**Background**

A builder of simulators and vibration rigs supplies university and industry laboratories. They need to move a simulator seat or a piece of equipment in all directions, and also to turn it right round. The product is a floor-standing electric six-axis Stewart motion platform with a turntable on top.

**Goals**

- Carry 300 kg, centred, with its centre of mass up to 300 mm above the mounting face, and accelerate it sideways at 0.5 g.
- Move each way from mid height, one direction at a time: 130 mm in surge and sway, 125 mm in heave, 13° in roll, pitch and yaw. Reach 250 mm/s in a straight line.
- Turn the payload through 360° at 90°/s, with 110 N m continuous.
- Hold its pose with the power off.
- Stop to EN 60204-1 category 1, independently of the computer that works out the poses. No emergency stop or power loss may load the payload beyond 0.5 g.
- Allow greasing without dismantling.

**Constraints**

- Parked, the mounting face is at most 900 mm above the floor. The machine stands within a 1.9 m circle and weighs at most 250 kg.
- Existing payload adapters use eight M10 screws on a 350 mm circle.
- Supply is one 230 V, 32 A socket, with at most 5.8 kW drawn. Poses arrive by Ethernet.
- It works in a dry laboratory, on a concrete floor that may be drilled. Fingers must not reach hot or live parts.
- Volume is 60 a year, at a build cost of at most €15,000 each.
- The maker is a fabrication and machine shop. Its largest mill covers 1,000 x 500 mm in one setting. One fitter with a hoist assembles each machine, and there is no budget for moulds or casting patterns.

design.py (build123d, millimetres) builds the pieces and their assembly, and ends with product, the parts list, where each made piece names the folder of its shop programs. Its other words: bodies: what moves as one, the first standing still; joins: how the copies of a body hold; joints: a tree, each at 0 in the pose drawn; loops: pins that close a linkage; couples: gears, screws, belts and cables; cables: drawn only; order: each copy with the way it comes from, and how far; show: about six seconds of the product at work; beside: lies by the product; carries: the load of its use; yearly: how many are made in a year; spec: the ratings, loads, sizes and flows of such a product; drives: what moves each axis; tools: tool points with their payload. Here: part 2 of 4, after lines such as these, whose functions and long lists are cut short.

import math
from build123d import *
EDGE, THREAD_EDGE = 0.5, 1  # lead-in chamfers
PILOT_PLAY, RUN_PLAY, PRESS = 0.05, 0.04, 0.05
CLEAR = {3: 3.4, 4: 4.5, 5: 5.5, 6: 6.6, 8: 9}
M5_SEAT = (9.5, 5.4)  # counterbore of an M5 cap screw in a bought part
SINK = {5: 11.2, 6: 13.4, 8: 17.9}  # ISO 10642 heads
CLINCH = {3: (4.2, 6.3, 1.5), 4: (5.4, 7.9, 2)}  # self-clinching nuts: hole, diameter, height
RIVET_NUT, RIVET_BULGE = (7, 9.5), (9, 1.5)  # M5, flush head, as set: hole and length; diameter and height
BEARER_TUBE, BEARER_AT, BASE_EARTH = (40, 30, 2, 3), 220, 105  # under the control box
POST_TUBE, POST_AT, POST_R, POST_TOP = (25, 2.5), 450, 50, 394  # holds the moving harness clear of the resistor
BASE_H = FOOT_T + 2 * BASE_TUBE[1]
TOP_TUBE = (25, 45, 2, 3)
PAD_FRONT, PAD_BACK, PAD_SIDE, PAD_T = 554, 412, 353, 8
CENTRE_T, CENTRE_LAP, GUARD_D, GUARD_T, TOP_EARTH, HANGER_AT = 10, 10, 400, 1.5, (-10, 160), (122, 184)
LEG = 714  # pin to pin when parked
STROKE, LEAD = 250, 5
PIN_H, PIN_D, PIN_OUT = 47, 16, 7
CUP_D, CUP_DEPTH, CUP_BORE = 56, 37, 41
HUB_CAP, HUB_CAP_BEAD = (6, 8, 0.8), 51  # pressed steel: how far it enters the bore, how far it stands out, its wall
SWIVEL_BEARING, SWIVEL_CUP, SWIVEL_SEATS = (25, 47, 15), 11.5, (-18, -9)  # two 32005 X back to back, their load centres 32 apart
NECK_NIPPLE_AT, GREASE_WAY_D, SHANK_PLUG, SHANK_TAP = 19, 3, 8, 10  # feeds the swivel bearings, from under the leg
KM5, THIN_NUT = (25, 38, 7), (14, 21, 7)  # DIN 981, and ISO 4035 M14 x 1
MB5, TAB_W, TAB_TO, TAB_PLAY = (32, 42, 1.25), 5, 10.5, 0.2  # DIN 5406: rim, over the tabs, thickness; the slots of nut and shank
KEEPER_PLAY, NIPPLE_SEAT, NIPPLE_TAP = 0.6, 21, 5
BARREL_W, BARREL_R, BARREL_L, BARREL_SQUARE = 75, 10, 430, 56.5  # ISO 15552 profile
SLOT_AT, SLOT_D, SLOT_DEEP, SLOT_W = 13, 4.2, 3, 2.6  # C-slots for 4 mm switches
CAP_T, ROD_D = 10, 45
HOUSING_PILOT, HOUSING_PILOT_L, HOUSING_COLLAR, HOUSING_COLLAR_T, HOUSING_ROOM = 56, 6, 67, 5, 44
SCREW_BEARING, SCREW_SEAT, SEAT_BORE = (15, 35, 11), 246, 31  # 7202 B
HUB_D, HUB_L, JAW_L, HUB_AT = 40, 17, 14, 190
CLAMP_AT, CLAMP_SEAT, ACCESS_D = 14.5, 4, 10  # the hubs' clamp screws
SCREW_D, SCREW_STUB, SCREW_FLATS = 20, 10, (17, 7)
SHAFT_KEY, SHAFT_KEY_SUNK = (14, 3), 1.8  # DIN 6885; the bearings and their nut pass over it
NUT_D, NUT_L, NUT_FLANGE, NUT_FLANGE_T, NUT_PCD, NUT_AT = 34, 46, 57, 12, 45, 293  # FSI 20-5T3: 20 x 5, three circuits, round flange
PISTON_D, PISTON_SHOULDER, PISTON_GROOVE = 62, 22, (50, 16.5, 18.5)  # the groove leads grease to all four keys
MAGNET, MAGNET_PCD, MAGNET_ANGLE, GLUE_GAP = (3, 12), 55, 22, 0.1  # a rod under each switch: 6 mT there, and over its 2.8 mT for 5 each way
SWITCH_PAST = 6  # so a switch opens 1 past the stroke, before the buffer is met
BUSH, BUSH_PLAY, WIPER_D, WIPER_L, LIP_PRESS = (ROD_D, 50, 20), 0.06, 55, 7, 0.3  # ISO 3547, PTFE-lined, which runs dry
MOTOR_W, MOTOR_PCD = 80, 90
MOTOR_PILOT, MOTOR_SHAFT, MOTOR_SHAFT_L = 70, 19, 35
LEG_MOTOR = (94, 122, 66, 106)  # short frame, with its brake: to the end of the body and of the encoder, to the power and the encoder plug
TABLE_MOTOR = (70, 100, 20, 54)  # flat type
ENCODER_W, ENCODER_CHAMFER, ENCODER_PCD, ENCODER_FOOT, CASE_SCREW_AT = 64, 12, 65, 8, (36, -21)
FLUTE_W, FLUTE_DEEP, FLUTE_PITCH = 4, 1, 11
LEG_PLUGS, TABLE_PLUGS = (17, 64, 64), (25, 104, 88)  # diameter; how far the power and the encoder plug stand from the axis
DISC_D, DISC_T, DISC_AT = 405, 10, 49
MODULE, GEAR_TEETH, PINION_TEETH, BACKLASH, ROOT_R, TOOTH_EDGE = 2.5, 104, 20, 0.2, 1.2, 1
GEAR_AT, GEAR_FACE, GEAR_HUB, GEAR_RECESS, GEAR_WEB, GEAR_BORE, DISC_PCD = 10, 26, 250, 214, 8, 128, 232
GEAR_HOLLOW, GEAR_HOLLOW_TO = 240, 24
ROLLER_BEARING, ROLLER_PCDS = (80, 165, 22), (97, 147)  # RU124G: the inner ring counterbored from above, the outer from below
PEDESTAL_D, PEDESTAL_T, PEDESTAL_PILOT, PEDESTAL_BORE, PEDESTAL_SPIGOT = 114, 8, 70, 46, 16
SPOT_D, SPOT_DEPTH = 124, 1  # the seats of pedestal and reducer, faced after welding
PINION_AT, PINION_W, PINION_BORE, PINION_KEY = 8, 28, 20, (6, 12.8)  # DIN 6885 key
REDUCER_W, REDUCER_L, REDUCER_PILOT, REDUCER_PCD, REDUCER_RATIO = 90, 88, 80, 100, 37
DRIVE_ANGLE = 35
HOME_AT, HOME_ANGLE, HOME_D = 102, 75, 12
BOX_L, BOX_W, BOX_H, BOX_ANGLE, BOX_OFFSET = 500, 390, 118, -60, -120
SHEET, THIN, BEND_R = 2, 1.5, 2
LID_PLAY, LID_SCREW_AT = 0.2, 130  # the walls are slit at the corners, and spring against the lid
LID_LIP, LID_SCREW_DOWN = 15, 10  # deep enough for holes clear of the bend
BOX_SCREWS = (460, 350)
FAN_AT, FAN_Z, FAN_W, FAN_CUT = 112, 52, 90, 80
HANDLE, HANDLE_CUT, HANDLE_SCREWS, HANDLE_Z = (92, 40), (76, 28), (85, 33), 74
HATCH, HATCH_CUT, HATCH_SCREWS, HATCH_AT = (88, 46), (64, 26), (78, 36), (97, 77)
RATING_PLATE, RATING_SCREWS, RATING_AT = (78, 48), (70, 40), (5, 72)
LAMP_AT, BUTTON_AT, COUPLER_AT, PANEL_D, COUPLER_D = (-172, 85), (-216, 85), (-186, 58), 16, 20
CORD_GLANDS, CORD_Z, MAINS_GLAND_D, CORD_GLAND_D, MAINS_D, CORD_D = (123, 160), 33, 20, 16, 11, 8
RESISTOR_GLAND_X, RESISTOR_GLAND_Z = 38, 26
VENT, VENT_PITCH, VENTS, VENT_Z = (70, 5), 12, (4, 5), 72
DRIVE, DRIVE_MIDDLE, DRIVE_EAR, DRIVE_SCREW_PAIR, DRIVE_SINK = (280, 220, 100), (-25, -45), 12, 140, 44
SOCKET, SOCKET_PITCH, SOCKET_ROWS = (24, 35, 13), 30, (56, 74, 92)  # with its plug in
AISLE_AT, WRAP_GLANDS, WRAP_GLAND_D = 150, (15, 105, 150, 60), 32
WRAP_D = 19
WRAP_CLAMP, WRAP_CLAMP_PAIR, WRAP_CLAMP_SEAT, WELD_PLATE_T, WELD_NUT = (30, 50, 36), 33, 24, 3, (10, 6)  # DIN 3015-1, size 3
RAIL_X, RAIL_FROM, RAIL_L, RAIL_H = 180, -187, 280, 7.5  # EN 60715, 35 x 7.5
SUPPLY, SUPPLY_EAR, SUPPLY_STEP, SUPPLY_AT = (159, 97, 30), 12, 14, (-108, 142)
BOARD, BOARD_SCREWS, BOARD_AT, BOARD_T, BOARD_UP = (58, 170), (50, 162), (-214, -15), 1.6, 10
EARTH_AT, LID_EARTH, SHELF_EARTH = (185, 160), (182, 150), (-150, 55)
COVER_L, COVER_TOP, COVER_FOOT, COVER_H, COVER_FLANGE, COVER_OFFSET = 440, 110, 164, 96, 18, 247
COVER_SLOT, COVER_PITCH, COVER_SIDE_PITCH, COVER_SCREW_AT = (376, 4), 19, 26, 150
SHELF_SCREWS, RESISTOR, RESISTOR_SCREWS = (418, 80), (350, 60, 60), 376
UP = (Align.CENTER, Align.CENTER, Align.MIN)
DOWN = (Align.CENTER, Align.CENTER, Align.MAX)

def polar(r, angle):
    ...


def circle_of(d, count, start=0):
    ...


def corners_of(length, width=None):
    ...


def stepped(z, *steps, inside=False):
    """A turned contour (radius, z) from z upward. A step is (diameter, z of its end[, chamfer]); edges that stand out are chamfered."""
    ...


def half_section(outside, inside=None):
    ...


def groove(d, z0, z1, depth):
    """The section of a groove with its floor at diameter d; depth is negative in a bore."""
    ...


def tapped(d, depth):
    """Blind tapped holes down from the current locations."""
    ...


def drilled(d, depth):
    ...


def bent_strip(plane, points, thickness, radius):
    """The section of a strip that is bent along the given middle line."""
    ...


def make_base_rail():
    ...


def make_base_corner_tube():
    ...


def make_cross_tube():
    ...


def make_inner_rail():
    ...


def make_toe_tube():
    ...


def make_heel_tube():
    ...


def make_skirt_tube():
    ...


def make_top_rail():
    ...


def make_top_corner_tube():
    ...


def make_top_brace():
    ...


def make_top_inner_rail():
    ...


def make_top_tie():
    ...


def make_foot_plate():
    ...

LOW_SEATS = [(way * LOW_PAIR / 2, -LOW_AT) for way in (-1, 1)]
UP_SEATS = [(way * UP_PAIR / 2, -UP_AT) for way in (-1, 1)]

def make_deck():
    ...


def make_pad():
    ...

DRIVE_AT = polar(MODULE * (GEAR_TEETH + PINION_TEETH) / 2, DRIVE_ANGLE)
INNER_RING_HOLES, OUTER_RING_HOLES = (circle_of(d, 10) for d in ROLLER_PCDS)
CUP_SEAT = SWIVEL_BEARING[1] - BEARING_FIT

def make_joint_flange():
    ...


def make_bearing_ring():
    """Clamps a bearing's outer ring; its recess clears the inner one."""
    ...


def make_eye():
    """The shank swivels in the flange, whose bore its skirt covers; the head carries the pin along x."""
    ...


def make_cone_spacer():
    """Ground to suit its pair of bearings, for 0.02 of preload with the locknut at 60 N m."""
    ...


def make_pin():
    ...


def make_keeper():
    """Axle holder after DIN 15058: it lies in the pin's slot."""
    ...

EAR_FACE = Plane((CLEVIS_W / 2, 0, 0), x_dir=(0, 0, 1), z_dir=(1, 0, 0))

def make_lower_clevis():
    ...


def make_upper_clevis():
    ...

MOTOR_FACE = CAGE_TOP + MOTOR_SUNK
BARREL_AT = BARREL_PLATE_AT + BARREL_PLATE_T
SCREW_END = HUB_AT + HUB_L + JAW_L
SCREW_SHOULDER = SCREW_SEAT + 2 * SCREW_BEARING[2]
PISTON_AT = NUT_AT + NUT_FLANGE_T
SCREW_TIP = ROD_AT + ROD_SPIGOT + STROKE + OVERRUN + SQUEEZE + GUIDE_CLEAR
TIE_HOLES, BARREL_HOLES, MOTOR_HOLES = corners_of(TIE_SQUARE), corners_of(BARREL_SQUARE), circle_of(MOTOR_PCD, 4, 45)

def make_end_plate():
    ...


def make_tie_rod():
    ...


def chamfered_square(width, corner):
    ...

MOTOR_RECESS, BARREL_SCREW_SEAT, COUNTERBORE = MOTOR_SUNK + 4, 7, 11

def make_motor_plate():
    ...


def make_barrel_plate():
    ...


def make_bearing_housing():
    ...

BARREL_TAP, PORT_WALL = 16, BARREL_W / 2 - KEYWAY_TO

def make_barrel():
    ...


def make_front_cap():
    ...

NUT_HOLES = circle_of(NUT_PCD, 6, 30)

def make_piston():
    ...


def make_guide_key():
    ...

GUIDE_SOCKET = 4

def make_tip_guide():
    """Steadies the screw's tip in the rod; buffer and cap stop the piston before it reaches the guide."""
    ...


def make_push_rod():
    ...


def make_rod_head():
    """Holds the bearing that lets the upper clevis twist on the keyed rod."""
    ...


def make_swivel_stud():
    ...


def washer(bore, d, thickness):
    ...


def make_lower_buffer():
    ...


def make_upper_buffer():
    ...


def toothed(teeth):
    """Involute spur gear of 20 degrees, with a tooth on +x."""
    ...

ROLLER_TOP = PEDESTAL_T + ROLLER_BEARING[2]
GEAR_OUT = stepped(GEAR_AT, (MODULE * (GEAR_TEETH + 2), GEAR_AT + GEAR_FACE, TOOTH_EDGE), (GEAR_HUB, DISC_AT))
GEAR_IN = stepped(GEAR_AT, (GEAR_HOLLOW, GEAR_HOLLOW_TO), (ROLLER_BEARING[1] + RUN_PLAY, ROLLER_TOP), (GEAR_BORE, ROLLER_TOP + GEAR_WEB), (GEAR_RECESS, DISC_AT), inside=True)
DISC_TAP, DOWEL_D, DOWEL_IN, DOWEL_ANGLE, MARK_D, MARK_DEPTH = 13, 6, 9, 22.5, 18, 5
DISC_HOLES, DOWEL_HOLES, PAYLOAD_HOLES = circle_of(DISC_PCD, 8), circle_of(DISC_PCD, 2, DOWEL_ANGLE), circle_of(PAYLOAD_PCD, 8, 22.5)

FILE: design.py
DOWEL_BORE, DOWEL_SLOT = DOWEL_D + 0.02, (8, DOWEL_D + PILOT_PLAY)  # in the disc: a round hole locates it, and a slot that points at this hole clocks it
HOME_MARK = polar(HOME_AT, HOME_ANGLE - DRIVE_ANGLE)


def make_ring_gear():
    with BuildPart() as part:
        revolve(half_section(GEAR_OUT, GEAR_IN), Axis.Z)
        extrude(toothed(GEAR_TEETH), DISC_AT, mode=Mode.INTERSECT)
        with Locations(Pos(0, 0, ROLLER_TOP + GEAR_WEB)), Locations(*OUTER_RING_HOLES):
            drilled(5, GEAR_WEB)
        with Locations(Pos(0, 0, DISC_AT)):
            with Locations(*DISC_HOLES):
                tapped(8, DISC_TAP)
            with Locations(*DOWEL_HOLES):
                drilled(DOWEL_D, DOWEL_IN)
        with Locations((*HOME_MARK, GEAR_HOLLOW_TO + MARK_DEPTH)):
            drilled(MARK_D, MARK_DEPTH)  # the home sensor sees this hole
    return part.part


PINION_OUT = stepped(0, (MODULE * (PINION_TEETH + 2), PINION_W, TOOTH_EDGE))


def pinion_bore(stock=0):
    return stepped(0, (PINION_BORE - 2 * stock, PINION_W, EDGE + stock), inside=True)


def pinion_keyway():
    with BuildSketch() as sketch:
        RectangleRounded(PINION_KEY[1], PINION_KEY[0], EDGE, align=(Align.MIN, Align.CENTER))  # round corners, for the quench
    return sketch.sketch


def make_pinion():
    with BuildPart() as part:
        revolve(half_section(PINION_OUT, pinion_bore()), Axis.Z)
        extrude(toothed(PINION_TEETH), PINION_W, mode=Mode.INTERSECT)
        extrude(pinion_keyway(), PINION_W, mode=Mode.SUBTRACT)
    return part.part


def make_gear_guard():
    return washer(GUARD_D, GUARD_D + 2 * GUARD_T, TOP_TUBE[1])


PINION_WASHER = (CLEAR[6], 28, 3)


def make_pinion_washer():
    return washer(*PINION_WASHER)


PEDESTAL_TOP, GREASE_WAY_Z = PEDESTAL_T + PEDESTAL_SPIGOT, PEDESTAL_T + ROLLER_BEARING[2] / 2
PEDESTAL_OUT = stepped(-CENTRE_T, (PEDESTAL_PILOT - PILOT_PLAY, -SPOT_DEPTH), (PEDESTAL_D, PEDESTAL_T), (ROLLER_BEARING[0] - PILOT_PLAY, PEDESTAL_TOP))
PEDESTAL_IN = stepped(-CENTRE_T, (PEDESTAL_BORE, PEDESTAL_TOP), inside=True)
GREASE_GROOVE = (ROLLER_BEARING[0] - 2, GREASE_WAY_Z - 2, GREASE_WAY_Z + 2)
GREASE_INLET = Pos((PEDESTAL_PILOT + PEDESTAL_BORE) / 4, 0, -CENTRE_T) * Rot(180, 0, 0)
GREASE_OUTLET = Plane((GREASE_GROOVE[0] / 2, 0, GREASE_WAY_Z), z_dir=(1, 0, 0)).location
GREASE_WAYS = [(GREASE_INLET, CENTRE_T + GREASE_WAY_Z + 2), (GREASE_OUTLET, GREASE_OUTLET.position.X - GREASE_INLET.position.X + 2)]


def make_pedestal():
    """A nipple underneath feeds the groove that the bearing's grease holes open into."""
    with BuildPart() as part:
        revolve(half_section(PEDESTAL_OUT, PEDESTAL_IN), Axis.Z)
        revolve(groove(*GREASE_GROOVE, 2), Axis.Z, mode=Mode.SUBTRACT)
        with Locations(Pos(0, 0, PEDESTAL_T)), Locations(*INNER_RING_HOLES):
            drilled(CLEAR[5], PEDESTAL_T + SPOT_DEPTH)
        with Locations(GREASE_INLET):
            tapped(6, NIPPLE_TAP)
        for mouth, depth in GREASE_WAYS:
            with Locations(mouth):
                drilled(GREASE_WAY_D, depth)
    return part.part


def dowel_slot():
    with BuildSketch() as sketch:
        with Locations(DOWEL_HOLES[1]):
            SlotOverall(*DOWEL_SLOT, rotation=DOWEL_ANGLE)
    return sketch.sketch


def make_disc():
    with BuildPart() as part:
        Cylinder(DISC_D / 2, DISC_T, align=UP)
        with Locations(Pos(0, 0, DISC_T)):
            with Locations(*DISC_HOLES):
                CounterSinkHole(CLEAR[8] / 2, SINK[8] / 2, counter_sink_angle=90)
            with Locations(DOWEL_HOLES[0]):
                Hole(DOWEL_BORE / 2)
            with Locations(*PAYLOAD_HOLES):
                Hole(10 / 2)  # M10 for the payload
        extrude(dowel_slot(), DISC_T, mode=Mode.SUBTRACT)
    return part.part


# ---------------------------------------------------------------- control box and resistor cover

# Outer faces of the box's walls: x runs to the right as seen from outside, y is up, z points out
LEFT_WALL, RIGHT_WALL = (Plane((0, way * BOX_W / 2, 0), x_dir=(-way, 0, 0), z_dir=(0, way, 0)) for way in (-1, 1))
FAR_WALL, NEAR_WALL = (Plane((way * BOX_L / 2, 0, 0), x_dir=(0, way, 0), z_dir=(way, 0, 0)) for way in (-1, 1))
WALL_H = BOX_H - THIN - BEND_R + math.sqrt(BEND_R ** 2 - (BEND_R - LID_PLAY) ** 2)  # the lid's bends rest on the walls
FAN_PLACES = [LEFT_WALL.location * Pos(way * FAN_AT, FAN_Z) for way in (-1, 1)]
HANDLE_PLACES = [wall.location * Pos(0, HANDLE_Z) for wall in (NEAR_WALL, FAR_WALL)]
HATCH_PLACE, RATING_PLACE = NEAR_WALL.location * Pos(*HATCH_AT), LEFT_WALL.location * Pos(*RATING_AT)
LAMP_PLACE, BUTTON_PLACE, COUPLER_PLACE = (LEFT_WALL.location * Pos(*at) for at in (LAMP_AT, BUTTON_AT, COUPLER_AT))
CORD_PLACES = [NEAR_WALL.location * Pos(at, CORD_Z) for at in CORD_GLANDS]
WRAP_PLACES = [Pos(x, AISLE_AT) * Rot(180, 0, 0) for x in WRAP_GLANDS]
RESISTOR_GLAND_PLACE = RIGHT_WALL.location * Pos(-RESISTOR_GLAND_X, RESISTOR_GLAND_Z)
LID_SCREW_PLACES = [wall.location * Pos(way * LID_SCREW_AT, BOX_H - LID_SCREW_DOWN) for wall in (LEFT_WALL, RIGHT_WALL) for way in (-1, 1)]
PLATES = [(HATCH_PLACE, HATCH_SCREWS), (RATING_PLACE, RATING_SCREWS), *[(place, HANDLE_SCREWS) for place in HANDLE_PLACES]]
PLATE_SCREW_PLACES = [place * Pos(*at) for place, screws in PLATES for at in corners_of(*screws)]

DRIVE_PLACE, SUPPLY_PLACE = Pos(*DRIVE_MIDDLE, SHEET), Pos(*SUPPLY_AT, SHEET)
DRIVE_HOLES = corners_of(DRIVE[0] + DRIVE_EAR, DRIVE_SCREW_PAIR)
SUPPLY_HOLES = [(way * (SUPPLY[0] + SUPPLY_EAR) / 2, 0) for way in (-1, 1)]
RAIL_HOLES = [(RAIL_X, RAIL_FROM + y) for y in (20, RAIL_L - 20)]
BOARD_HOLES = [(x * BOARD_SCREWS[0] / 2, y * BOARD_SCREWS[1] / 2) for x in (-1, 1) for y in (-1, 0, 1)]
STANDOFF_HOLES = [(BOARD_AT[0] + x, BOARD_AT[1] + y) for x, y in BOARD_HOLES]
STANDOFF_D = 4.2
FLOOR_NUTS = [tuple((place * Pos(*at)).position)[:2] for place, holes in ((DRIVE_PLACE, DRIVE_HOLES), (SUPPLY_PLACE, SUPPLY_HOLES)) for at in holes]


def pan(length, width, height, thickness):
    """An open pan, bent up on four sides, with a relief and a slit at each corner."""
    corner = BEND_R + thickness
    with BuildPart() as part:
        for plane, across, along in ((Plane.XZ, length, width), (Plane.YZ, width, length)):
            side = (across - thickness) / 2
            section = bent_strip(plane, [(-side, height), (-side, thickness / 2), (side, thickness / 2), (side, height)], thickness, BEND_R)
            extrude(section, along / 2 - corner, both=True)
            with BuildSketch(plane), Locations((0, corner + thickness)), GridLocations(2 * side, 0, 2, 1):
                Rectangle(thickness, height - corner - thickness, align=(Align.CENTER, Align.MIN))
            extrude(amount=along / 2 - thickness - 0.2, both=True)
    return part.part


def make_box_tray():
    with BuildPart() as part:
        add(pan(BOX_L, BOX_W, WALL_H, SHEET))
        for size, places in (((FAN_CUT, FAN_CUT), FAN_PLACES), (HANDLE_CUT, HANDLE_PLACES), (HATCH_CUT, [HATCH_PLACE])):
            with BuildSketch(*places):
                RectangleRounded(*size, 1)
            extrude(amount=-SHEET, mode=Mode.SUBTRACT)
        with BuildSketch(RIGHT_WALL), Locations((0, VENT_Z)), GridLocations(VENT[0] + 2 * VENT_PITCH, VENT_PITCH, *VENTS):
            SlotOverall(*VENT)
        extrude(amount=-SHEET, mode=Mode.SUBTRACT)
        on_floor = lambda holes: [Pos(x, y, SHEET) for x, y in holes]
        for d, places in (
            (PANEL_D + 0.3, [LAMP_PLACE, BUTTON_PLACE]), (COUPLER_D + 0.3, [COUPLER_PLACE]), (MAINS_GLAND_D + 0.3, CORD_PLACES[:1]), (CORD_GLAND_D + 0.3, [CORD_PLACES[1], RESISTOR_GLAND_PLACE]),
            (WRAP_GLAND_D + 0.3, WRAP_PLACES), (CLINCH[3][0], LID_SCREW_PLACES + PLATE_SCREW_PLACES), (CLINCH[4][0], on_floor(FLOOR_NUTS)), (4, on_floor(RAIL_HOLES)),
            (CLEAR[5], on_floor(corners_of(*BOX_SCREWS))), (STANDOFF_D, on_floor(STANDOFF_HOLES)), (5, on_floor([EARTH_AT])),
        ):
            with Locations(*places):
                drilled(d, SHEET)
    return part.part


LID_L, LID_W = (size + 2 * (THIN + LID_PLAY) for size in (BOX_L, BOX_W))
LID_STUD = Pos(LID_EARTH[0], -LID_EARTH[1], THIN)


def make_box_lid():
    """Drawn lying on its top."""
    with BuildPart() as part:
        add(pan(LID_L, LID_W, LID_LIP, THIN))
        with BuildSketch(Plane.XZ), Locations((0, LID_SCREW_DOWN)), GridLocations(2 * LID_SCREW_AT, 0, 2, 1):
            Circle(CLEAR[3] / 2)
        extrude(amount=LID_W, both=True, mode=Mode.SUBTRACT)
        with Locations(LID_STUD):
            drilled(5, THIN)
    return part.part


def screwed_plate(size, screws):
    with BuildPart() as part:
        with BuildSketch():
            RectangleRounded(*size, 2)
            with Locations(*corners_of(*screws)):
                Circle(CLEAR[3] / 2, mode=Mode.SUBTRACT)
        extrude(amount=THIN)
    return part.part


def make_hatch():
    return screwed_plate(HATCH, HATCH_SCREWS)


def make_rating_plate():
    return screwed_plate(RATING_PLATE, RATING_SCREWS)


COVER_W = COVER_FOOT + 2 * COVER_FLANGE
COVER_HOLES = corners_of(2 * COVER_SCREW_AT, COVER_W - 14)
RESISTOR_HOLES = [(way * RESISTOR_SCREWS / 2, 0) for way in (-1, 1)]


END_FOOT, END_TOP, END_H = COVER_FOOT - 7, COVER_TOP - 4, COVER_H - THIN
SHELF_GLAND_PLACE = Plane((-COVER_L / 2, 0, RESISTOR_GLAND_Z), x_dir=(0, -1, 0), z_dir=(-1, 0, 0)).location


def make_resistor_shelf():
    """Its ends are bent up and close the cover, which keeps fingers off the resistor."""
    side, corner = (COVER_L - SHEET) / 2, BEND_R + SHEET
    with BuildPart() as part:
        extrude(bent_strip(Plane.XZ, [(-side, END_H), (-side, SHEET / 2), (side, SHEET / 2), (side, END_H)], SHEET, BEND_R), END_FOOT / 2, both=True)
        with BuildSketch(Plane.YZ):
            right = [(END_FOOT / 2, 0), (END_FOOT / 2, corner + 1), (END_TOP / 2, END_H)]
            Polygon(*right, *[(-y, z) for y, z in right[::-1]], align=None)
        extrude(amount=COVER_L, both=True, mode=Mode.INTERSECT)
        Box(COVER_L - 2 * corner - 2, COVER_W, SHEET, align=UP)
        for d, places in ((CLEAR[5], corners_of(*SHELF_SCREWS)), (CLINCH[4][0], COVER_HOLES + RESISTOR_HOLES), (5, [SHELF_EARTH])):
            with Locations(Pos(0, 0, SHEET)), Locations(*places):
                drilled(d, SHEET)
        with Locations(SHELF_GLAND_PLACE):
            drilled(CORD_GLAND_D + 0.3, SHEET)
    return part.part


def make_resistor_cover():
    right = [(COVER_TOP / 2, COVER_H - THIN / 2), (COVER_FOOT / 2, THIN / 2), (COVER_W / 2, THIN / 2)]
    lean = math.degrees(math.atan2(right[1][0] - right[0][0], right[0][1] - right[1][1]))
    with BuildPart() as part:
        extrude(bent_strip(Plane.YZ, [(-y, z) for y, z in right[::-1]] + right, THIN, BEND_R), COVER_L / 2, both=True)
        with BuildSketch(Plane.XY.offset(right[0][1])), GridLocations(0, COVER_PITCH, 1, 5):
            SlotOverall(*COVER_SLOT)
        extrude(amount=THIN, both=True, mode=Mode.SUBTRACT)
        sides = [Rot(0, 0, turn) * Pos(0, *right[0]) * Rot(lean - 90, 0, 0) for turn in (0, 180)]
        with BuildSketch(*sides), Locations(*[(0, COVER_PITCH + k * COVER_SIDE_PITCH) for k in range(3)]):
            SlotOverall(*COVER_SLOT)
        extrude(amount=THIN, both=True, mode=Mode.SUBTRACT)
        with Locations(Pos(0, 0, THIN)), Locations(*COVER_HOLES):
            drilled(CLEAR[4], THIN)
    return part.part


BOARD_HOLE, JACK_PEG, JACK_PEGS = 3.2, 3.25, 11.43
BOARD_PLUGS = {"network": (0, -74), "panel": (-19, 18), "fans": (-19, 40), "bus": (19, 30), "safety": (19, 60), "supply": (-18, 64)}


def make_controller_board():
    with BuildPart() as part:
        with BuildSketch():
            Rectangle(*BOARD)
            with Locations(*BOARD_HOLES):
                Circle(BOARD_HOLE / 2, mode=Mode.SUBTRACT)
            with Locations(BOARD_PLUGS["network"]), GridLocations(JACK_PEGS, 0, 2, 1):
                Circle(JACK_PEG / 2, mode=Mode.SUBTRACT)  # pegs of the RJ45 jack
        extrude(amount=BOARD_T)
    return part.part


# ---------------------------------------------------------------- standard parts

KEY_SIZE = {3: 2.5, 4: 3, 5: 4, 6: 5, 8: 6}
SCREW_HEAD = {3: 5.5, 4: 7, 5: 8.5, 6: 10}


def socket_screw(d, length, head, key, socket):
    """The shank points down from z = 0; head is the contour that follows the shank."""
    with BuildPart() as part:
        revolve(half_section([(0.4 * d, -length), (d / 2, 0.1 * d - length), *head]), Axis.Z)
        with BuildSketch(Plane.XY.offset(head[-1][1])):
            RegularPolygon(key / 2, 6, major_radius=False)
        extrude(amount=-socket, mode=Mode.SUBTRACT)
    return part.part


def make_cap_screw(d, length):  # ISO 4762
    r = SCREW_HEAD[d] / 2
    return socket_screw(d, length, [(d / 2, 0), (r, 0), (r, 0.9 * d), (r - 0.08 * d, d)], KEY_SIZE[d], 0.55 * d)


def make_button_screw(d, length):  # ISO 7380
    return socket_screw(d, length, [(d / 2, 0), (0.95 * d, 0), (0.95 * d, 0.08 * d), (0.86 * d, 0.22 * d), (0.42 * d, 0.55 * d)], 0.64 * d, 0.33 * d)


def make_countersunk_screw(d, length):  # ISO 10642
    return socket_screw(d, length, [(d / 2, (d - SINK[d]) / 2), (SINK[d] / 2, 0)], KEY_SIZE[d] - 1, 0.44 * d)


def make_set_screw(d, length):  # ISO 4026
    return socket_screw(d, length, [(d / 2, 0)], d / 2, d / 2)


def make_nut(d, flats, height, collar=0):  # ISO 4032, 4035, and 10511 with its nylon collar
    with BuildPart() as part:
        with BuildSketch():
            RegularPolygon(flats / 2, 6, major_radius=False)
        extrude(amount=height)
        revolve(half_section(stepped(0, (1.2 * flats, height, min(0.1 * flats, 0.4 * height)))), Axis.Z, mode=Mode.INTERSECT)
        if collar:
            with Locations((0, 0, height)):
                Cone(0.47 * flats, 0.4 * flats, collar, align=UP)
        Hole(d / 2)
    return part.part


def make_clinch_nut(d):
    hole, outside, height = CLINCH[d]
    with BuildPart() as part:
        Cylinder(outside / 2, height, align=UP)
        Cylinder(hole / 2, 0.9, align=DOWN)
        Hole(d / 2)
    return part.part


RIVET_SLEEVE = BEARER_TUBE[2] + RIVET_BULGE[1]


def make_rivet_nut():
    with BuildPart() as part:
        Cylinder(RIVET_NUT[0] / 2, RIVET_NUT[1], align=DOWN)
        with Locations((0, 0, -RIVET_SLEEVE)):
            Cylinder(RIVET_BULGE[0] / 2, RIVET_BULGE[1], align=UP)  # setting raises it behind the wall
        CounterBoreHole(5 / 2, CLEAR[5] / 2, RIVET_SLEEVE)
    return part.part


def make_locknut(d, outside, height):  # DIN 981; the narrow face is on z = 0
    with BuildPart() as part:
        revolve(half_section([(outside / 2 - 3, 0), (outside / 2, 1.5), (outside / 2, height)], stepped(0, (d, height), inside=True)), Axis.Z)
        with PolarLocations(outside / 2, 4):
            Box(4, TAB_W, height, align=UP, mode=Mode.SUBTRACT)
    return part.part


def make_lock_washer():  # DIN 5406
    """On -y its inner tab lies in the shank's slot, and one outer tab is bent into the nut's."""
    rim, over, thickness = MB5
    width, bent_at = TAB_W - TAB_PLAY, KM5[1] / 2 - 2 + TAB_PLAY
    with BuildPart() as part:
        with BuildSketch():
            Circle(rim / 2)
            with Locations(*list(PolarLocations(rim / 2, 13, start_angle=-90))[1:]):
                Rectangle(over - rim, width)
            Circle((KM5[0] + TAB_PLAY) / 2, mode=Mode.SUBTRACT)
            with Locations((0, -TAB_TO)):
                Rectangle(width, bent_at - TAB_TO, align=(Align.CENTER, Align.MAX))
        extrude(amount=thickness)
        with Locations((0, -bent_at)):
            Box(width, thickness, TAB_W, align=(Align.CENTER, Align.MAX, Align.MIN))
    return part.part


def make_hub_cap():
    """Its bead lies on z = 0, and its sleeve points down."""
    sleeve, height, wall = HUB_CAP
    d = CUP_SEAT + PRESS
    with BuildPart() as part:
        revolve(half_section(stepped(-sleeve, (d, 0, 0.3), (HUB_CAP_BEAD, 2 * wall), (d, height, 2))), Axis.Z)
        revolve(half_section(stepped(-sleeve - 2, (d - 2 * wall, height - wall, 1.5))), Axis.Z, mode=Mode.SUBTRACT)
    return part.part


def make_port_plug(d, height):  # M5
    with BuildPart() as part:
        revolve(half_section(stepped(-PORT_WALL, (5, 0, 0), (d, height))), Axis.Z)
        with BuildSketch(Plane.XY.offset(height)):
            RegularPolygon(KEY_SIZE[3] / 2, 6, major_radius=False)
        extrude(amount=-height, mode=Mode.SUBTRACT)
    return part.part


def make_sleeve(bore, d, length, edge=EDGE):
    with BuildPart() as part:
        revolve(half_section(stepped(0, (d, length, edge)), stepped(0, (bore, length, edge), inside=True) if bore else None), Axis.Z)
    return part.part


def raceway(bore, d, width, rows, gap):
    """The line between a bearing's rings, with a vee at each row of balls."""
    r, depth = bore / 2 + (d - bore) / 6 + gap, min((d - bore) / 14, 3)
    vees = [(r - dr, width * (k + 0.5) / rows + dz) for k in range(rows) for dr, dz in ((0, -1.5 * depth), (depth, 0), (0, 1.5 * depth))]
    return [(r, EDGE if gap else 0), *vees, (r, width - (EDGE if gap else 0))]


def make_inner_ring(bore, d, width, rows):
    with BuildPart() as part:
        revolve(half_section(raceway(bore, d, width, rows, 0), stepped(0, (bore, width), inside=True)), Axis.Z)
    return part.part


def make_outer_ring(bore, d, width, rows):
    lip = d / 2 - (d - bore) / 6
    with BuildPart() as part:
        revolve(half_section(stepped(0, (d, width)), [(lip, 0), (lip, EDGE), *raceway(bore, d, width, rows, 0.05), (lip, width - EDGE), (lip, width)]), Axis.Z)
    return part.part


def cone_track(gap):
    """The race of a tapered bearing's cone, from its small end on z = 0 to the rib."""
    r = SWIVEL_BEARING[0] / 2 + gap
    return [(r + 2.5, 0), (r + 2.5, 2), (r + 5, SWIVEL_CUP - gap), (r + 7, SWIVEL_CUP - gap)]


def make_bearing_cone():
    bore, d, width = SWIVEL_BEARING
    with BuildPart() as part:
        revolve(half_section([*cone_track(0), (cone_track(0)[-1][0], width)], stepped(0, (bore, width), inside=True)), Axis.Z)
        revolve(groove(bore + 2, SWIVEL_CUP + 0.2, SWIVEL_CUP + 1, (d - bore) / 2 - 2), Axis.Z)  # its seal ring
    return part.part


def make_bearing_cup():
    back, track = CUP_BORE / 2 - 1, cone_track(0.05)
    with BuildPart() as part:
        revolve(half_section(stepped(0, (SWIVEL_BEARING[1], track[-1][1])), [(back, 0), (back, EDGE), (track[0][0], EDGE), *track[1:-1]]), Axis.Z)
    return part.part


def roller_track(gap):
    r, middle = sum(ROLLER_BEARING[:2]) / 4 + gap, ROLLER_BEARING[2] / 2
    return [(r, 0), (r, middle - 5), (r - 5, middle), (r, middle + 5), (r, 2 * middle)]

def make_roller_inner_ring():
    bore, _, width = ROLLER_BEARING
    with BuildPart() as part:
        revolve(half_section(roller_track(0), stepped(0, (bore, width), inside=True)), Axis.Z)
        with Locations(Pos(0, 0, width)), Locations(*INNER_RING_HOLES):
            CounterBoreHole(CLEAR[5] / 2, M5_SEAT[0] / 2, M5_SEAT[1])
    return part.part


def make_roller_outer_ring():
    _, d, width = ROLLER_BEARING
    with BuildPart() as part:
        revolve(half_section(stepped(0, (d, width)), roller_track(0.05)), Axis.Z)
        with Locations(Rot(180, 0, 0)), Locations(*OUTER_RING_HOLES):
            CounterBoreHole(CLEAR[5] / 2, M5_SEAT[0] / 2, M5_SEAT[1])
    return part.part


def make_grease_nipple():  # DIN 3405 A, M6
    with BuildPart() as part:
        with BuildSketch():
            RegularPolygon(3.5, 6, major_radius=False)
        extrude(amount=2.5)
        revolve(half_section([(2.5, -4), (3, -3.5), (3, 3.5), (2.5, 4)], [(0.8, -4), (0.8, 3), (2, 4)]), Axis.Z)
    return part.part


def make_wiper():
    with BuildPart() as part:
        lip = ROD_D / 2 - LIP_PRESS
        revolve(half_section([(WIPER_D / 2 - EDGE, 0), (WIPER_D / 2, EDGE), (WIPER_D / 2, WIPER_L)], [(lip + 1.5, 0), (lip + 1.5, 3), (lip, WIPER_L - 1), (lip, WIPER_L)]), Axis.Z)
    return part.part


# ---------------------------------------------------------------- bought drive parts

MOTOR_FLANGE_T, CASE_TAP = 8, 8


def case_screws(body):
    """Four hold the end cover, and four the encoder's cap."""
    cover = [tuple((Rot(0, 0, 90 * k) * Pos(*CASE_SCREW_AT, -body)).position) for k in range(4)]
    return cover + [(x, y, -body - ENCODER_FOOT) for x, y in circle_of(ENCODER_PCD, 4, 45)]


def key_bar(d, width, z0, z1, play=0):
    """The section of a DIN 6885 key, or of its way, on the +x side of a shaft."""
    with BuildSketch(Plane.XZ) as sketch, Locations((0, z0)):
        Rectangle(d / 2 + 0.4 * width + play, z1 - z0, align=Align.MIN)
    return sketch.sketch


def servo_case(body, length, power, encoder, plugs):
    """The flange's face is on z = 0, and the two plugs point to -x."""
    with BuildPart() as part:
        extrude(chamfered_square(MOTOR_W, 7), -body)
        with Locations(Pos(0, 0, -MOTOR_FLANGE_T)), GridLocations(MOTOR_W, MOTOR_W, 2, 2):
            Box(28, 28, body, align=DOWN, mode=Mode.SUBTRACT)  # room for the flange screws
        for seam in (2 * MOTOR_FLANGE_T, body - 14):
            with BuildSketch(Plane.XY.offset(-seam)):
                Rectangle(MOTOR_W + 2, MOTOR_W + 2)
                Rectangle(MOTOR_W - 1, MOTOR_W - 1, mode=Mode.SUBTRACT)
            extrude(amount=-0.8, mode=Mode.SUBTRACT)
        extrude(chamfered_square(ENCODER_W, ENCODER_CHAMFER), -length)
        for width, start, end, count in ((MOTOR_W, 2 * MOTOR_FLANGE_T, body - 14, 4), (ENCODER_W, body + ENCODER_FOOT, length, 3)):
            with BuildSketch(Plane.XY.offset(-start)), PolarLocations(width / 2, 4), GridLocations(0, FLUTE_PITCH, 1, count):
                Rectangle(2 * FLUTE_DEEP, FLUTE_W)  # between the ribs
            extrude(amount=start - end, mode=Mode.SUBTRACT)
        with Locations(*case_screws(body)), Locations(Rot(180, 0, 0)):
            Cylinder(3.5, length - body, align=UP, mode=Mode.SUBTRACT)
            tapped(3, CASE_TAP)
        revolve(half_section(stepped(-1, (MOTOR_PILOT - PILOT_PLAY, 3))), Axis.Z)
        for at, out in zip((power, encoder), plugs[1:]):
            with Locations(Plane((0, 0, -at), z_dir=(-1, 0, 0))):
                Box(plugs[0] + 3, plugs[0] + 3, MOTOR_W / 2 + 4, align=UP)
                Cylinder(plugs[0] / 2 - 2, out, align=UP)
                with Locations((0, 0, MOTOR_W / 2 + 7)):
                    Cylinder(plugs[0] / 2, out - MOTOR_W / 2 - 13, align=UP)
        with Locations(*MOTOR_HOLES):
            drilled(CLEAR[6], MOTOR_FLANGE_T)
        revolve(half_section(stepped(13.9 - body, (MOTOR_SHAFT + 0.06, 23.9 - body, 0), (44.6, -13.9, 0), (MOTOR_SHAFT + 0.06, 3, 0))), Axis.Z, mode=Mode.SUBTRACT)
    return part.part


def make_leg_motor():
    return servo_case(*LEG_MOTOR, LEG_PLUGS)


def make_turntable_motor():
    return servo_case(*TABLE_MOTOR, TABLE_PLUGS)


def make_rotor(body):
    with BuildPart() as part:
        revolve(half_section(stepped(14 - body, (MOTOR_SHAFT, 24 - body), (44, -14), (MOTOR_SHAFT, MOTOR_SHAFT_L))), Axis.Z)
        extrude(key_bar(MOTOR_SHAFT, 6, 10, MOTOR_SHAFT_L - 2), 3, both=True)
    return part.part


JAW_BORE, JAW_ANGLE, SPIDER_GAP = 25, 30, 1


def sectors(count, start, angle):
    with BuildSketch() as sketch:
        for turn in range(start, 360, 360 // count):
            Polygon(*[polar(r, turn + way * angle / 2) for r, way in ((6, -1), (HUB_D, -1), (HUB_D, 1), (6, 1))], align=None)
        Circle(HUB_D / 2 - 0.2, mode=Mode.INTERSECT)
        Circle(JAW_BORE / 2, mode=Mode.SUBTRACT)
    return sketch.sketch


CLAMP_FACE = Plane((-CLAMP_AT, CLAMP_SEAT, HUB_L / 2), z_dir=(0, 1, 0)).location


def clamping_hub(bore, key):
    """Keyed, and slit on -x with a screw across the slit."""
    with BuildPart() as part:
        Cylinder(HUB_D / 2, HUB_L, align=UP)
        Hole(bore / 2)
        extrude(key_bar(bore, key, 0, HUB_L, 0.2), key / 2, both=True, mode=Mode.SUBTRACT)
        Box(HUB_D, 1.5, HUB_L, align=(Align.MAX, Align.CENTER, Align.MIN), mode=Mode.SUBTRACT)
        with Locations(CLAMP_FACE):
            Cylinder(4.5, HUB_D, align=UP, mode=Mode.SUBTRACT)
            drilled(CLEAR[5], CLAMP_SEAT)
            drilled(5, HUB_D)
    return part.part


def coupling_hub(bore, key):
    """Hub of a jaw coupling, with three jaws toward +z."""
    with BuildPart() as part:
        add(clamping_hub(bore, key))
        extrude(Pos(0, 0, HUB_L) * sectors(3, 0, JAW_ANGLE), JAW_L - SPIDER_GAP)
    return part.part


def make_motor_hub():
    return coupling_hub(MOTOR_SHAFT, 6)


def make_screw_hub():
    return coupling_hub(SCREW_STUB, SHAFT_KEY[1])


def make_spider():
    with BuildPart() as part:
        extrude(sectors(6, 30, 60 - JAW_ANGLE), JAW_L - 2 * SPIDER_GAP)
        Cylinder(JAW_BORE / 2, JAW_L - 2 * SPIDER_GAP, align=UP)
        Hole(5)
    return part.part


SCREW_THREAD_FROM, TIP_TAP, KEY_PRESS = SCREW_END + HUB_L, 12, 0.03
SHAFT_KEY_SEAT = Plane((SHAFT_KEY_SUNK - SCREW_STUB / 2, 0, SCREW_END + HUB_L / 2), x_dir=(0, 0, 1), z_dir=(-1, 0, 0))


def make_shaft_key():
    with BuildPart() as part:
        with BuildSketch():
            SlotOverall(*SHAFT_KEY)
        extrude(amount=SHAFT_KEY[1])
    return part.part


def make_ball_screw():
    with BuildPart() as part:
        revolve(half_section(stepped(
            SCREW_END, (SCREW_STUB, SCREW_THREAD_FROM), (THIN_NUT[0], SCREW_SEAT + 1), (SCREW_BEARING[0], SCREW_SHOULDER), (SCREW_D, SCREW_TIP),
            (SCREW_STUB - PILOT_PLAY, SCREW_TIP + GUIDE_SOCKET - 0.5))), Axis.Z)
        with Locations((0, 0, SCREW_TIP)), GridLocations(SCREW_FLATS[0] + SCREW_D, 0, 2, 1):
            Box(SCREW_D, SCREW_D, SCREW_FLATS[1], align=DOWN, mode=Mode.SUBTRACT)  # to hold it against its locknut
        with BuildSketch(SHAFT_KEY_SEAT):
            SlotOverall(SHAFT_KEY[0], SHAFT_KEY[1] - KEY_PRESS)  # P9
        extrude(amount=SHAFT_KEY[1], mode=Mode.SUBTRACT)
        with Locations((0, 0, SCREW_TIP + GUIDE_SOCKET - 0.5)):
            tapped(5, TIP_TAP)
    return part.part


def make_ball_nut():
    with BuildPart() as part:
        revolve(half_section(stepped(0, (NUT_FLANGE, NUT_FLANGE_T), (NUT_D - PILOT_PLAY, NUT_L))), Axis.Z)
        Hole((SCREW_D + 0.06) / 2)
        with Locations(Rot(180, 0, 0)), Locations(*NUT_HOLES):
            CounterBoreHole(CLEAR[5] / 2, M5_SEAT[0] / 2, M5_SEAT[1])
        with Locations(Plane((-NUT_FLANGE / 2, 0, NUT_FLANGE_T / 2), z_dir=(-1, 0, 0))):
            drilled(GREASE_WAY_D, NUT_FLANGE / 2)  # grease hole
    return part.part


PINION_SEAT = CENTRE_T - SPOT_DEPTH + PINION_AT
REDUCER_TAP, REDUCER_SPLIT, REDUCER_SHAFT = 13, -28, PINION_SEAT + PINION_W - 1
REDUCER_TAPS, INPUT_AT = circle_of(REDUCER_PCD, 4, 45), 10 - REDUCER_L
REDUCER_INPUT = Pos(0, 0, INPUT_AT) * Rot(0, 0, 180)


def make_reducer():
    """Its output face is on z = 0, and its motor face below."""
    with BuildPart() as part:
        extrude(chamfered_square(REDUCER_W, 6), -16)
        Cylinder(REDUCER_W / 2 - 1, REDUCER_L, align=DOWN)
        extrude(Pos(0, 0, -REDUCER_L) * chamfered_square(REDUCER_W, 6), 56)
        revolve(half_section(stepped(-1, (REDUCER_PILOT - PILOT_PLAY, 4))), Axis.Z)
        revolve(half_section(stepped(-REDUCER_L, (MOTOR_PILOT, 4 - REDUCER_L, 0), (HOUSING_ROOM, REDUCER_SPLIT - 0.1, 0), (56.06, -7.9, 0), (25.06, 4, 0))), Axis.Z, mode=Mode.SUBTRACT)
        with Locations(REDUCER_INPUT * CLAMP_FACE):
            Cylinder(ACCESS_D / 2, REDUCER_W, align=UP, mode=Mode.SUBTRACT)
        with Locations(*REDUCER_TAPS):
            tapped(6, REDUCER_TAP)
        with Locations(Pos(0, 0, -REDUCER_L) * Rot(180, 0, 0)), Locations(*MOTOR_HOLES):
            tapped(6, REDUCER_TAP)
    return part.part


def make_reducer_input():
    with BuildPart() as part:
        add(clamping_hub(MOTOR_SHAFT, 6))
        revolve(half_section(stepped(HUB_L, (MOTOR_SHAFT + 10, REDUCER_SPLIT - 0.5 - INPUT_AT, 0)), stepped(HUB_L, (MOTOR_SHAFT + 7, REDUCER_SPLIT - 0.5 - INPUT_AT, 0))), Axis.Z)
    return part.part


def make_reducer_output():
    with BuildPart() as part:
        revolve(half_section(stepped(REDUCER_SPLIT, (56, -8), (25, PINION_SEAT), (PINION_BORE - 0.01, REDUCER_SHAFT))), Axis.Z)
        extrude(key_bar(PINION_BORE, PINION_KEY[0], PINION_SEAT + 2, REDUCER_SHAFT - 2), PINION_KEY[0] / 2 - 0.01, both=True)
        with Locations((0, 0, REDUCER_SHAFT)):
            tapped(6, 16)
    return part.part


# ---------------------------------------------------------------- bought electrical parts

SWITCH_L, SENSOR_L, SENSOR_NUT_FLATS, SENSOR_NUT_T = 24, 45, 18, 6
AXIS = ("motor", "encoder")
SOCKETS = [("logic", "bus", "brakes"), AXIS, AXIS, (*AXIS, "home"), AXIS, AXIS, AXIS, (*AXIS, "safe stop"), ("mains", "resistor", "torque off")]  # by column, from below
SHOULDER_DOWN = 16
# On the rail: width, length, height, length of the raised front
RELAY_SIZE = (22.5, 125, 86, 110)  # the shallow type with its terminals in front
STRIP_SIZE = (17.5, 50, 45, 42)
CONTACTOR_SIZE, FILTER_SIZE, BREAKER_SIZE, TERMINALS_SIZE = (45, 85, 98, 45), (50, 85, 62, 65), (36, 85, 70, 45), (52, 85, 42, 70)


def make_limit_switch():
    with BuildPart() as part:
        Cylinder((SLOT_D - 0.1) / 2, SWITCH_L)
        Box(SLOT_DEEP, SLOT_W - 0.1, SWITCH_L, align=(Align.MAX, Align.CENTER, Align.CENTER))
    return part.part


CLIP, CLIP_LEAD, SENSOR_D = (36, 10, 8), 5, 2.4


def make_lead_clip():
    with BuildPart() as part:
        Box(*CLIP, align=UP)
        Hole(CLEAR[4] / 2)
        with Locations((0, 0, CLIP_LEAD)), GridLocations(2 * SLOT_AT, 0, 2, 1):
            Cylinder(SENSOR_D / 2, CLIP[1], rotation=(90, 0, 0), mode=Mode.SUBTRACT)
    return part.part


def make_weld_plate():
    with BuildPart() as part:
        Box(*WRAP_CLAMP[:2], WELD_PLATE_T, align=UP)
        with GridLocations(0, WRAP_CLAMP_PAIR, 1, 2):
            Cylinder(WELD_NUT[0] / 2, WELD_PLATE_T + WELD_NUT[1], align=UP)
            Hole(6 / 2)
    return part.part


def make_harness_clamp():
    length, _, height = WRAP_CLAMP
    with BuildPart() as part:
        Box(*WRAP_CLAMP, align=UP)
        with Locations((0, 0, height / 2)):
            Cylinder(WRAP_D / 2, length, rotation=(0, 90, 0), mode=Mode.SUBTRACT)
        with GridLocations(0, WRAP_CLAMP_PAIR, 1, 2):
            Cylinder(WELD_NUT[0] / 2 + 0.1, WELD_NUT[1] + 1, align=UP, mode=Mode.SUBTRACT)
            with Locations((0, 0, height)):
                CounterBoreHole(CLEAR[6] / 2, COUNTERBORE / 2, height - WRAP_CLAMP_SEAT)
    return part.part


def socket_seat(column, row):
    return Pos((column - len(SOCKETS) // 2) * SOCKET_PITCH, DRIVE[1] / 2, SOCKET_ROWS[row])


def make_servo_drive():
    """Its plugged sockets face +y; under them its own fans blow along y through upright fins."""
    length, depth, _ = DRIVE
    with BuildPart() as part:
        Box(*DRIVE, align=UP)
        Box(length + 2 * DRIVE_EAR, DRIVE_SCREW_PAIR + 2 * DRIVE_EAR, 3, align=UP)
        with Locations((0, 0, 3)), GridLocations(11, 0, 25, 1):
            Box(8, depth, DRIVE_SINK - 3, align=UP, mode=Mode.SUBTRACT)
        with Locations(*[socket_seat(column, row) for column, names in enumerate(SOCKETS) for row in range(len(names))]):
            Box(*SOCKET, align=(Align.CENTER, Align.MIN, Align.CENTER))
        with Locations(Pos(0, 0, 3)), Locations(*DRIVE_HOLES):
            drilled(CLEAR[4], 3)
    return part.part


def make_power_supply():
    length, width, height = SUPPLY
    with BuildPart() as part:
        Box(*SUPPLY, align=UP)
        Box(length + 2 * SUPPLY_EAR, 20, 1.5, align=UP)
        with Locations((-length / 2, 0, height)):
            Box(2 * SUPPLY_STEP, width, SUPPLY_STEP, align=DOWN, mode=Mode.SUBTRACT)  # terminals
        with Locations(Pos(0, 0, 1.5)), Locations(*SUPPLY_HOLES):
            drilled(CLEAR[4], 1.5)
    return part.part


def make_din_rail():
    with BuildPart() as part:
        with BuildSketch(Plane.XZ):
            right = [(13.5, 0), (13.5, RAIL_H - 1), (17.5, RAIL_H - 1), (17.5, RAIL_H), (12.5, RAIL_H), (12.5, 1)]
            Polygon(*right, *[(-x, z) for x, z in right[::-1]], align=None)
        extrude(amount=-RAIL_L)
        with Locations(*[(0, y - RAIL_FROM, 1) for _, y in RAIL_HOLES]):
            drilled(CLEAR[4], 1)
    return part.part


def make_rail_module(width, length, height, front):
    """A device that snaps on the rail: z = 0 is the rail's top."""
    with BuildPart() as part:
        with BuildSketch(Plane.XZ):
            right = [(19, 0), (19, -2.5), (17.6, -2.5), (17, -1.05), (17.6, -1.05), (17.6, 0)][::-1]
            for way in (-1, 1):
                Polygon(*[(way * x, z) for x, z in right[::way]], align=None)
            Rectangle(length, height - SHOULDER_DOWN, align=(Align.CENTER, Align.MIN))
            Rectangle(front, height, align=(Align.CENTER, Align.MIN))
        extrude(amount=width / 2, both=True)
    return part.part


def barbs(width, length):
    """The section of two spring catches that hold a body of this width in the box's wall."""
    with BuildSketch(Plane.XZ) as sketch:
        for way in (-1, 1):
            Polygon(*[(way * x, z) for x, z in [(width / 2 - 1, -SHEET), (width / 2 - 1, -length), (width / 2 - 0.1, -length), (width / 2 + 0.5, -SHEET)][::way]], align=None)
    return sketch.sketch


def make_filter_fan():
    with BuildPart() as part:
        with BuildSketch():
            RectangleRounded(FAN_W, FAN_W, 2)
        extrude(amount=7)
        with BuildSketch():
            RectangleRounded(FAN_CUT - 0.3, FAN_CUT - 0.3, 2)
        extrude(amount=-25)
        extrude(barbs(FAN_CUT, 7), 10, both=True)
        with BuildSketch(Plane.XY.offset(-2)):
            Circle(FAN_CUT / 2 - 4)
            Circle(16, mode=Mode.SUBTRACT)
            with PolarLocations(25, 7):
                Rectangle(26, 5, rotation=25, mode=Mode.SUBTRACT)  # blades
        extrude(amount=-23, mode=Mode.SUBTRACT)
        with Locations((0, 0, 2.5)), GridLocations(0, 7, 1, 10):
            Box(FAN_CUT - 8, 2.5, 16, rotation=(35, 0, 0), mode=Mode.SUBTRACT)  # louvres
    return part.part


def make_handle():
    with BuildPart() as part:
        with BuildSketch():
            RectangleRounded(*HANDLE, 2)
            with Locations(*corners_of(*HANDLE_SCREWS)):
                Circle(CLEAR[3] / 2, mode=Mode.SUBTRACT)
        extrude(amount=THIN)
        with BuildSketch():
            RectangleRounded(HANDLE_CUT[0] - 0.3, HANDLE_CUT[1] - 0.3, 2)
        extrude(amount=-16)
        with Locations((0, -4, 2)):
            Box(HANDLE_CUT[0] - 6, 16, 16, align=DOWN, mode=Mode.SUBTRACT)
        with Locations((0, 0, -2)):
            Box(HANDLE_CUT[0] - 6, HANDLE_CUT[1] - 4, 12, align=DOWN, mode=Mode.SUBTRACT)
    return part.part


PANEL_DEPTH = 28


def make_panel_part(d, height):
    """A lamp, push button or socket with a threaded body behind its bezel."""
    with BuildPart() as part:
        revolve(half_section(stepped(-PANEL_DEPTH, (d, 0), (d + 6, 4), (d + 1, height, 2))), Axis.Z)
    return part.part


def make_coupler():
    with BuildPart() as part:
        add(make_panel_part(COUPLER_D, 8))
        with Locations((0, 0, 8)):
            Box(12, 9, 12, align=DOWN, mode=Mode.SUBTRACT)  # RJ45 socket
    return part.part


NETWORK_PLUG_L = 42


def make_network_plug():
    with BuildPart() as part:
        Box(12, 9, 14, align=UP)
        with BuildSketch(Plane.XY.offset(14)):
            RectangleRounded(15, 14, 3)
        with BuildSketch(Plane.XY.offset(NETWORK_PLUG_L)):
            RectangleRounded(8, 8, 3)
        loft()
    return part.part


GLAND_L, GLAND_THREAD = 25, 8


def make_gland(d, bore):
    with BuildPart() as part:
        with BuildSketch():
            RegularPolygon((d + 3) / 2, 6, major_radius=False)
        extrude(amount=3.5)
        revolve(half_section([(d / 2, -GLAND_THREAD), (d / 2, 5.5), (d / 2 + 2.6, 5.5), (d / 2 + 2.6, 19), (d / 2 + 2, 21), (d / 2 - 0.4, GLAND_L)]), Axis.Z)
        Hole(bore / 2)
    return part.part


def make_resistor():
    with BuildPart() as part:
        Box(*RESISTOR, align=UP)
        Box(RESISTOR_SCREWS + 16, 40, 2, align=UP)
        with Locations((0, 0, RESISTOR[2])), GridLocations(0, 10, 1, 5):
            Box(RESISTOR[0], 5, 4, align=DOWN, mode=Mode.SUBTRACT)
        with Locations(Pos(0, 0, 2)), Locations(*RESISTOR_HOLES):
            drilled(CLEAR[4], 2)
    return part.part


def make_cable_lug():
    with BuildPart() as part:
        with BuildSketch():
            Circle(5)
            Rectangle(16, 5, align=(Align.MIN, Align.CENTER))
            Circle(5.3 / 2, mode=Mode.SUBTRACT)
        extrude(amount=1)
        with Locations((12, 0, 2.5)):
            Cylinder(2.5, 8, rotation=(0, 90, 0))
    return part.part


STOP_BOX, STOP_HOLE = (110, 72, 62), (22, 20)
STOP_SEAT, RESET_SEAT = (Pos(x, 0, STOP_BOX[2]) for x in (22, -28))


def make_stop_box():
    with BuildPart() as part:
        with BuildSketch():
            RectangleRounded(*STOP_BOX[:2], 8)
        extrude(amount=STOP_BOX[2])
        with Locations(STOP_SEAT, RESET_SEAT):
            drilled(*STOP_HOLE)
    return part.part


def make_station_button(d, height):
    with BuildPart() as part:
        revolve(half_section(stepped(-STOP_HOLE[1], (STOP_HOLE[0], 0), (30, 10), (d, height, (height - 10) / 4))), Axis.Z)
    return part.part


MAINS_PLUG_R = 31


def make_mains_plug():
    """IEC 60309, 32 A, lying along z."""
    with BuildPart() as part:
        revolve(half_section([(11, 0), (15, 25), (MAINS_PLUG_R, 55), (MAINS_PLUG_R, 105), (28.6, 105), (28.6, 150)]), Axis.Z)
        with Locations((0, 0, 150)):
            drilled(50, 43)
        with Locations((0, 0, 107)), PolarLocations(12.5, 3):
            Cylinder(3, 40, align=UP)
    return part.part


# ---------------------------------------------------------------- where things stand

FLIP = Rot(180, 0, 0)
CORNERS = [Rot(0, 0, angle) for angle in (0, 120, 240)]  # of the base; the top frame's sides face the same ways
SIDES = [Rot(0, 0, angle) for angle in (60, 180, 300)]
LOW_PINS = [(corner * Pos(x, y, BASE_H + PIN_H)).position for corner in CORNERS for x, y in LOW_SEATS]
UP_PLAN = [(side * Pos(x, y)).position for side in SIDES for x, y in UP_SEATS]
UP_PLAN = UP_PLAN[-1:] + UP_PLAN[:-1]
RISE = math.sqrt(LEG ** 2 - math.dist(tuple(LOW_PINS[0])[:2], tuple(UP_PLAN[0])[:2]) ** 2)
UP_PINS = [point + Vector(0, 0, BASE_H + PIN_H + RISE) for point in UP_PLAN]
TOP = Pos(0, 0, UP_PINS[0].Z + PIN_H + PAD_T)
Z = Vector(0, 0, 1)

# A leg's x is its pins' axis and points outward; the motor's plugs face the other way
LEG_PLANES = [Plane(low, x_dir=(up - low).cross(Z) * (1 if k % 2 else -1), z_dir=up - low) for k, (low, up) in enumerate(zip(LOW_PINS, UP_PINS))]
LEGS = [plane.location for plane in LEG_PLANES]
BARRELS = [leg * Pos(0, 0, BARREL_AT) for leg in LEGS]
MOTORS = [leg * Pos(0, 0, MOTOR_FACE) for leg in LEGS]
CLEVISES = LEGS + [leg * Pos(0, 0, LEG) * FLIP for leg in LEGS]
FLANGES = [corner * Pos(x, y, BASE_H) for corner in CORNERS for x, y in LOW_SEATS]
UP_FLANGES = [TOP * side * Pos(x, y, -PAD_T) * FLIP for side in SIDES for x, y in UP_SEATS]
FLANGES += UP_FLANGES[-1:] + UP_FLANGES[:-1]
EYES = [Plane(pin - Z * (way * PIN_H), x_dir=Z.cross(up - low) * way, z_dir=Z * way).location
        for way, pins in ((1, LOW_PINS), (-1, UP_PINS)) for pin, low, up in zip(pins, LOW_PINS, UP_PINS)]
SWIVEL_ROWS = [Pos(0, 0, SWIVEL_SEATS[1]), Pos(0, 0, SWIVEL_SEATS[0]) * FLIP]
ON_EAR = EAR_FACE.location
SWITCH_SEATS = [Pos(SLOT_DEEP - BARREL_W / 2, way * SLOT_AT, PISTON_AT + PISTON_SHOULDER - MAGNET[1] / 2 + travel + way * SWITCH_PAST) for way, travel in ((-1, 0), (1, STROKE))]

REDUCER = TOP * Pos(*DRIVE_AT, SPOT_DEPTH - CENTRE_T) * Rot(0, 0, DRIVE_ANGLE)
TABLE_DRIVE = REDUCER * Pos(0, 0, -REDUCER_L) * Rot(0, 0, 180)
GEAR = TOP * Rot(0, 0, DRIVE_ANGLE)
PINION_TURN = Rot(0, 0, 180 / PINION_TEETH)
SENSOR_TIP = GEAR_HOLLOW_TO - 1.5
CASE_SCREWS = [at * Pos(*seat) * FLIP for places, sizes in ((MOTORS, LEG_MOTOR), ([TABLE_DRIVE], TABLE_MOTOR)) for at in places for seat in case_screws(sizes[0])]
MOTOR_HUB, SCREW_HUB = Pos(0, 0, HUB_AT), Pos(0, 0, SCREW_END + HUB_L) * Rot(0, 180, 0)
CLAMP_SCREWS = [at * CLAMP_FACE for at in (*(leg * hub for hub in (MOTOR_HUB, SCREW_HUB) for leg in LEGS), REDUCER * REDUCER_INPUT)]

ALONG_RAIL = Rot(0, 0, BOX_ANGLE)
BOX = ALONG_RAIL * Pos(0, BOX_OFFSET, BASE_H)
SHELF = ALONG_RAIL * Pos(0, COVER_OFFSET, BASE_H)
MODULES = [STRIP_SIZE, RELAY_SIZE, CONTACTOR_SIZE, CONTACTOR_SIZE, FILTER_SIZE, BREAKER_SIZE, TERMINALS_SIZE]
STRIP, RELAY, SECOND_CONTACTOR, FIRST_CONTACTOR, FILTER, BREAKER, TERMINALS = range(len(MODULES))
ON_RAIL = [Pos(RAIL_X, RAIL_FROM + 3 + sum(size[0] + 1 for size in MODULES[:k]) + MODULES[k][0] / 2, SHEET + RAIL_H) for k in range(len(MODULES))]
BOARD_PLACE = Pos(*BOARD_AT, BOARD_UP)
INSIDE = Pos(0, 0, -SHEET) * FLIP
LID = BOX * Pos(0, 0, BOX_H) * FLIP
GLAND_PLACES = [*(BOX * at for at in (CORD_PLACES[1], RESISTOR_GLAND_PLACE)), SHELF * SHELF_GLAND_PLACE]
BEARER_PLACES = [at * Pos(x, y) for at, screws in ((BOX, BOX_SCREWS), (SHELF, SHELF_SCREWS)) for x, y in corners_of(*screws)]

# Earth points, each on bare metal: tray, shelf and lid on studs, the two frames under screws
LUGS = [BOX * Pos(*EARTH_AT, SHEET) * Rot(0, 0, -90), SHELF * Pos(*SHELF_EARTH, SHEET) * Rot(0, 0, 180), LID * LID_STUD * Rot(0, 0, 90),
        ALONG_RAIL * Pos(-BEARER_AT, BASE_EARTH, BASE_H), TOP * Pos(*TOP_EARTH, -CENTRE_T) * FLIP]

# The harness to the top frame is clamped under the centre plate and on the post
POST_PLATE = ALONG_RAIL * Pos(0, POST_AT, POST_TOP) * Rot(0, 0, 90)
WRAP_CLAMPS = [TOP * Pos(*HANGER_AT, -CENTRE_T) * FLIP, POST_PLATE * Pos(0, 0, WELD_PLATE_T)]

# What lies on the floor at the cords' ends
STOP_BOX_PLACE = Pos(1230, -1040) * Rot(0, 0, -28)
MAINS_PLUG_PLACE = Pos(1220, -925, MAINS_PLUG_R) * Rot(0, 0, -24) * Rot(0, 90, 0)
HOST_PLUG_PLACE = Pos(-1590, 295, 7) * Rot(0, 0, -18) * Rot(0, 90, 0) * Rot(0, 0, 90)

if __name__ == "__main__":
    base_rail, base_corner_tube, cross_tube, inner_rail = make_base_rail(), make_base_corner_tube(), make_cross_tube(), make_inner_rail()
    toe_tube, heel_tube, skirt_tube, foot_plate, deck = make_toe_tube(), make_heel_tube(), make_skirt_tube(), make_foot_plate(), make_deck()
    top_rail, top_corner_tube, top_brace, top_inner_rail, top_tie = make_top_rail(), make_top_corner_tube(), make_top_brace(), make_top_inner_rail(), make_top_tie()
    pad, joint_flange, eye, pin, keeper = make_pad(), make_joint_flange(), make_eye(), make_pin(), make_keeper()
    lower_clevis, upper_clevis, end_plate, tie_rod = make_lower_clevis(), make_upper_clevis(), make_end_plate(), make_tie_rod()
    motor_plate, barrel_plate, bearing_housing, bearing_ring = make_motor_plate(), make_barrel_plate(), make_bearing_housing(), make_bearing_ring()
    barrel, front_cap, cone_spacer, piston, guide_key, tip_guide = make_barrel(), make_front_cap(), make_cone_spacer(), make_piston(), make_guide_key(), make_tip_guide()
    push_rod, rod_head, swivel_stud, lower_buffer, upper_buffer = make_push_rod(), make_rod_head(), make_swivel_stud(), make_lower_buffer(), make_upper_buffer()
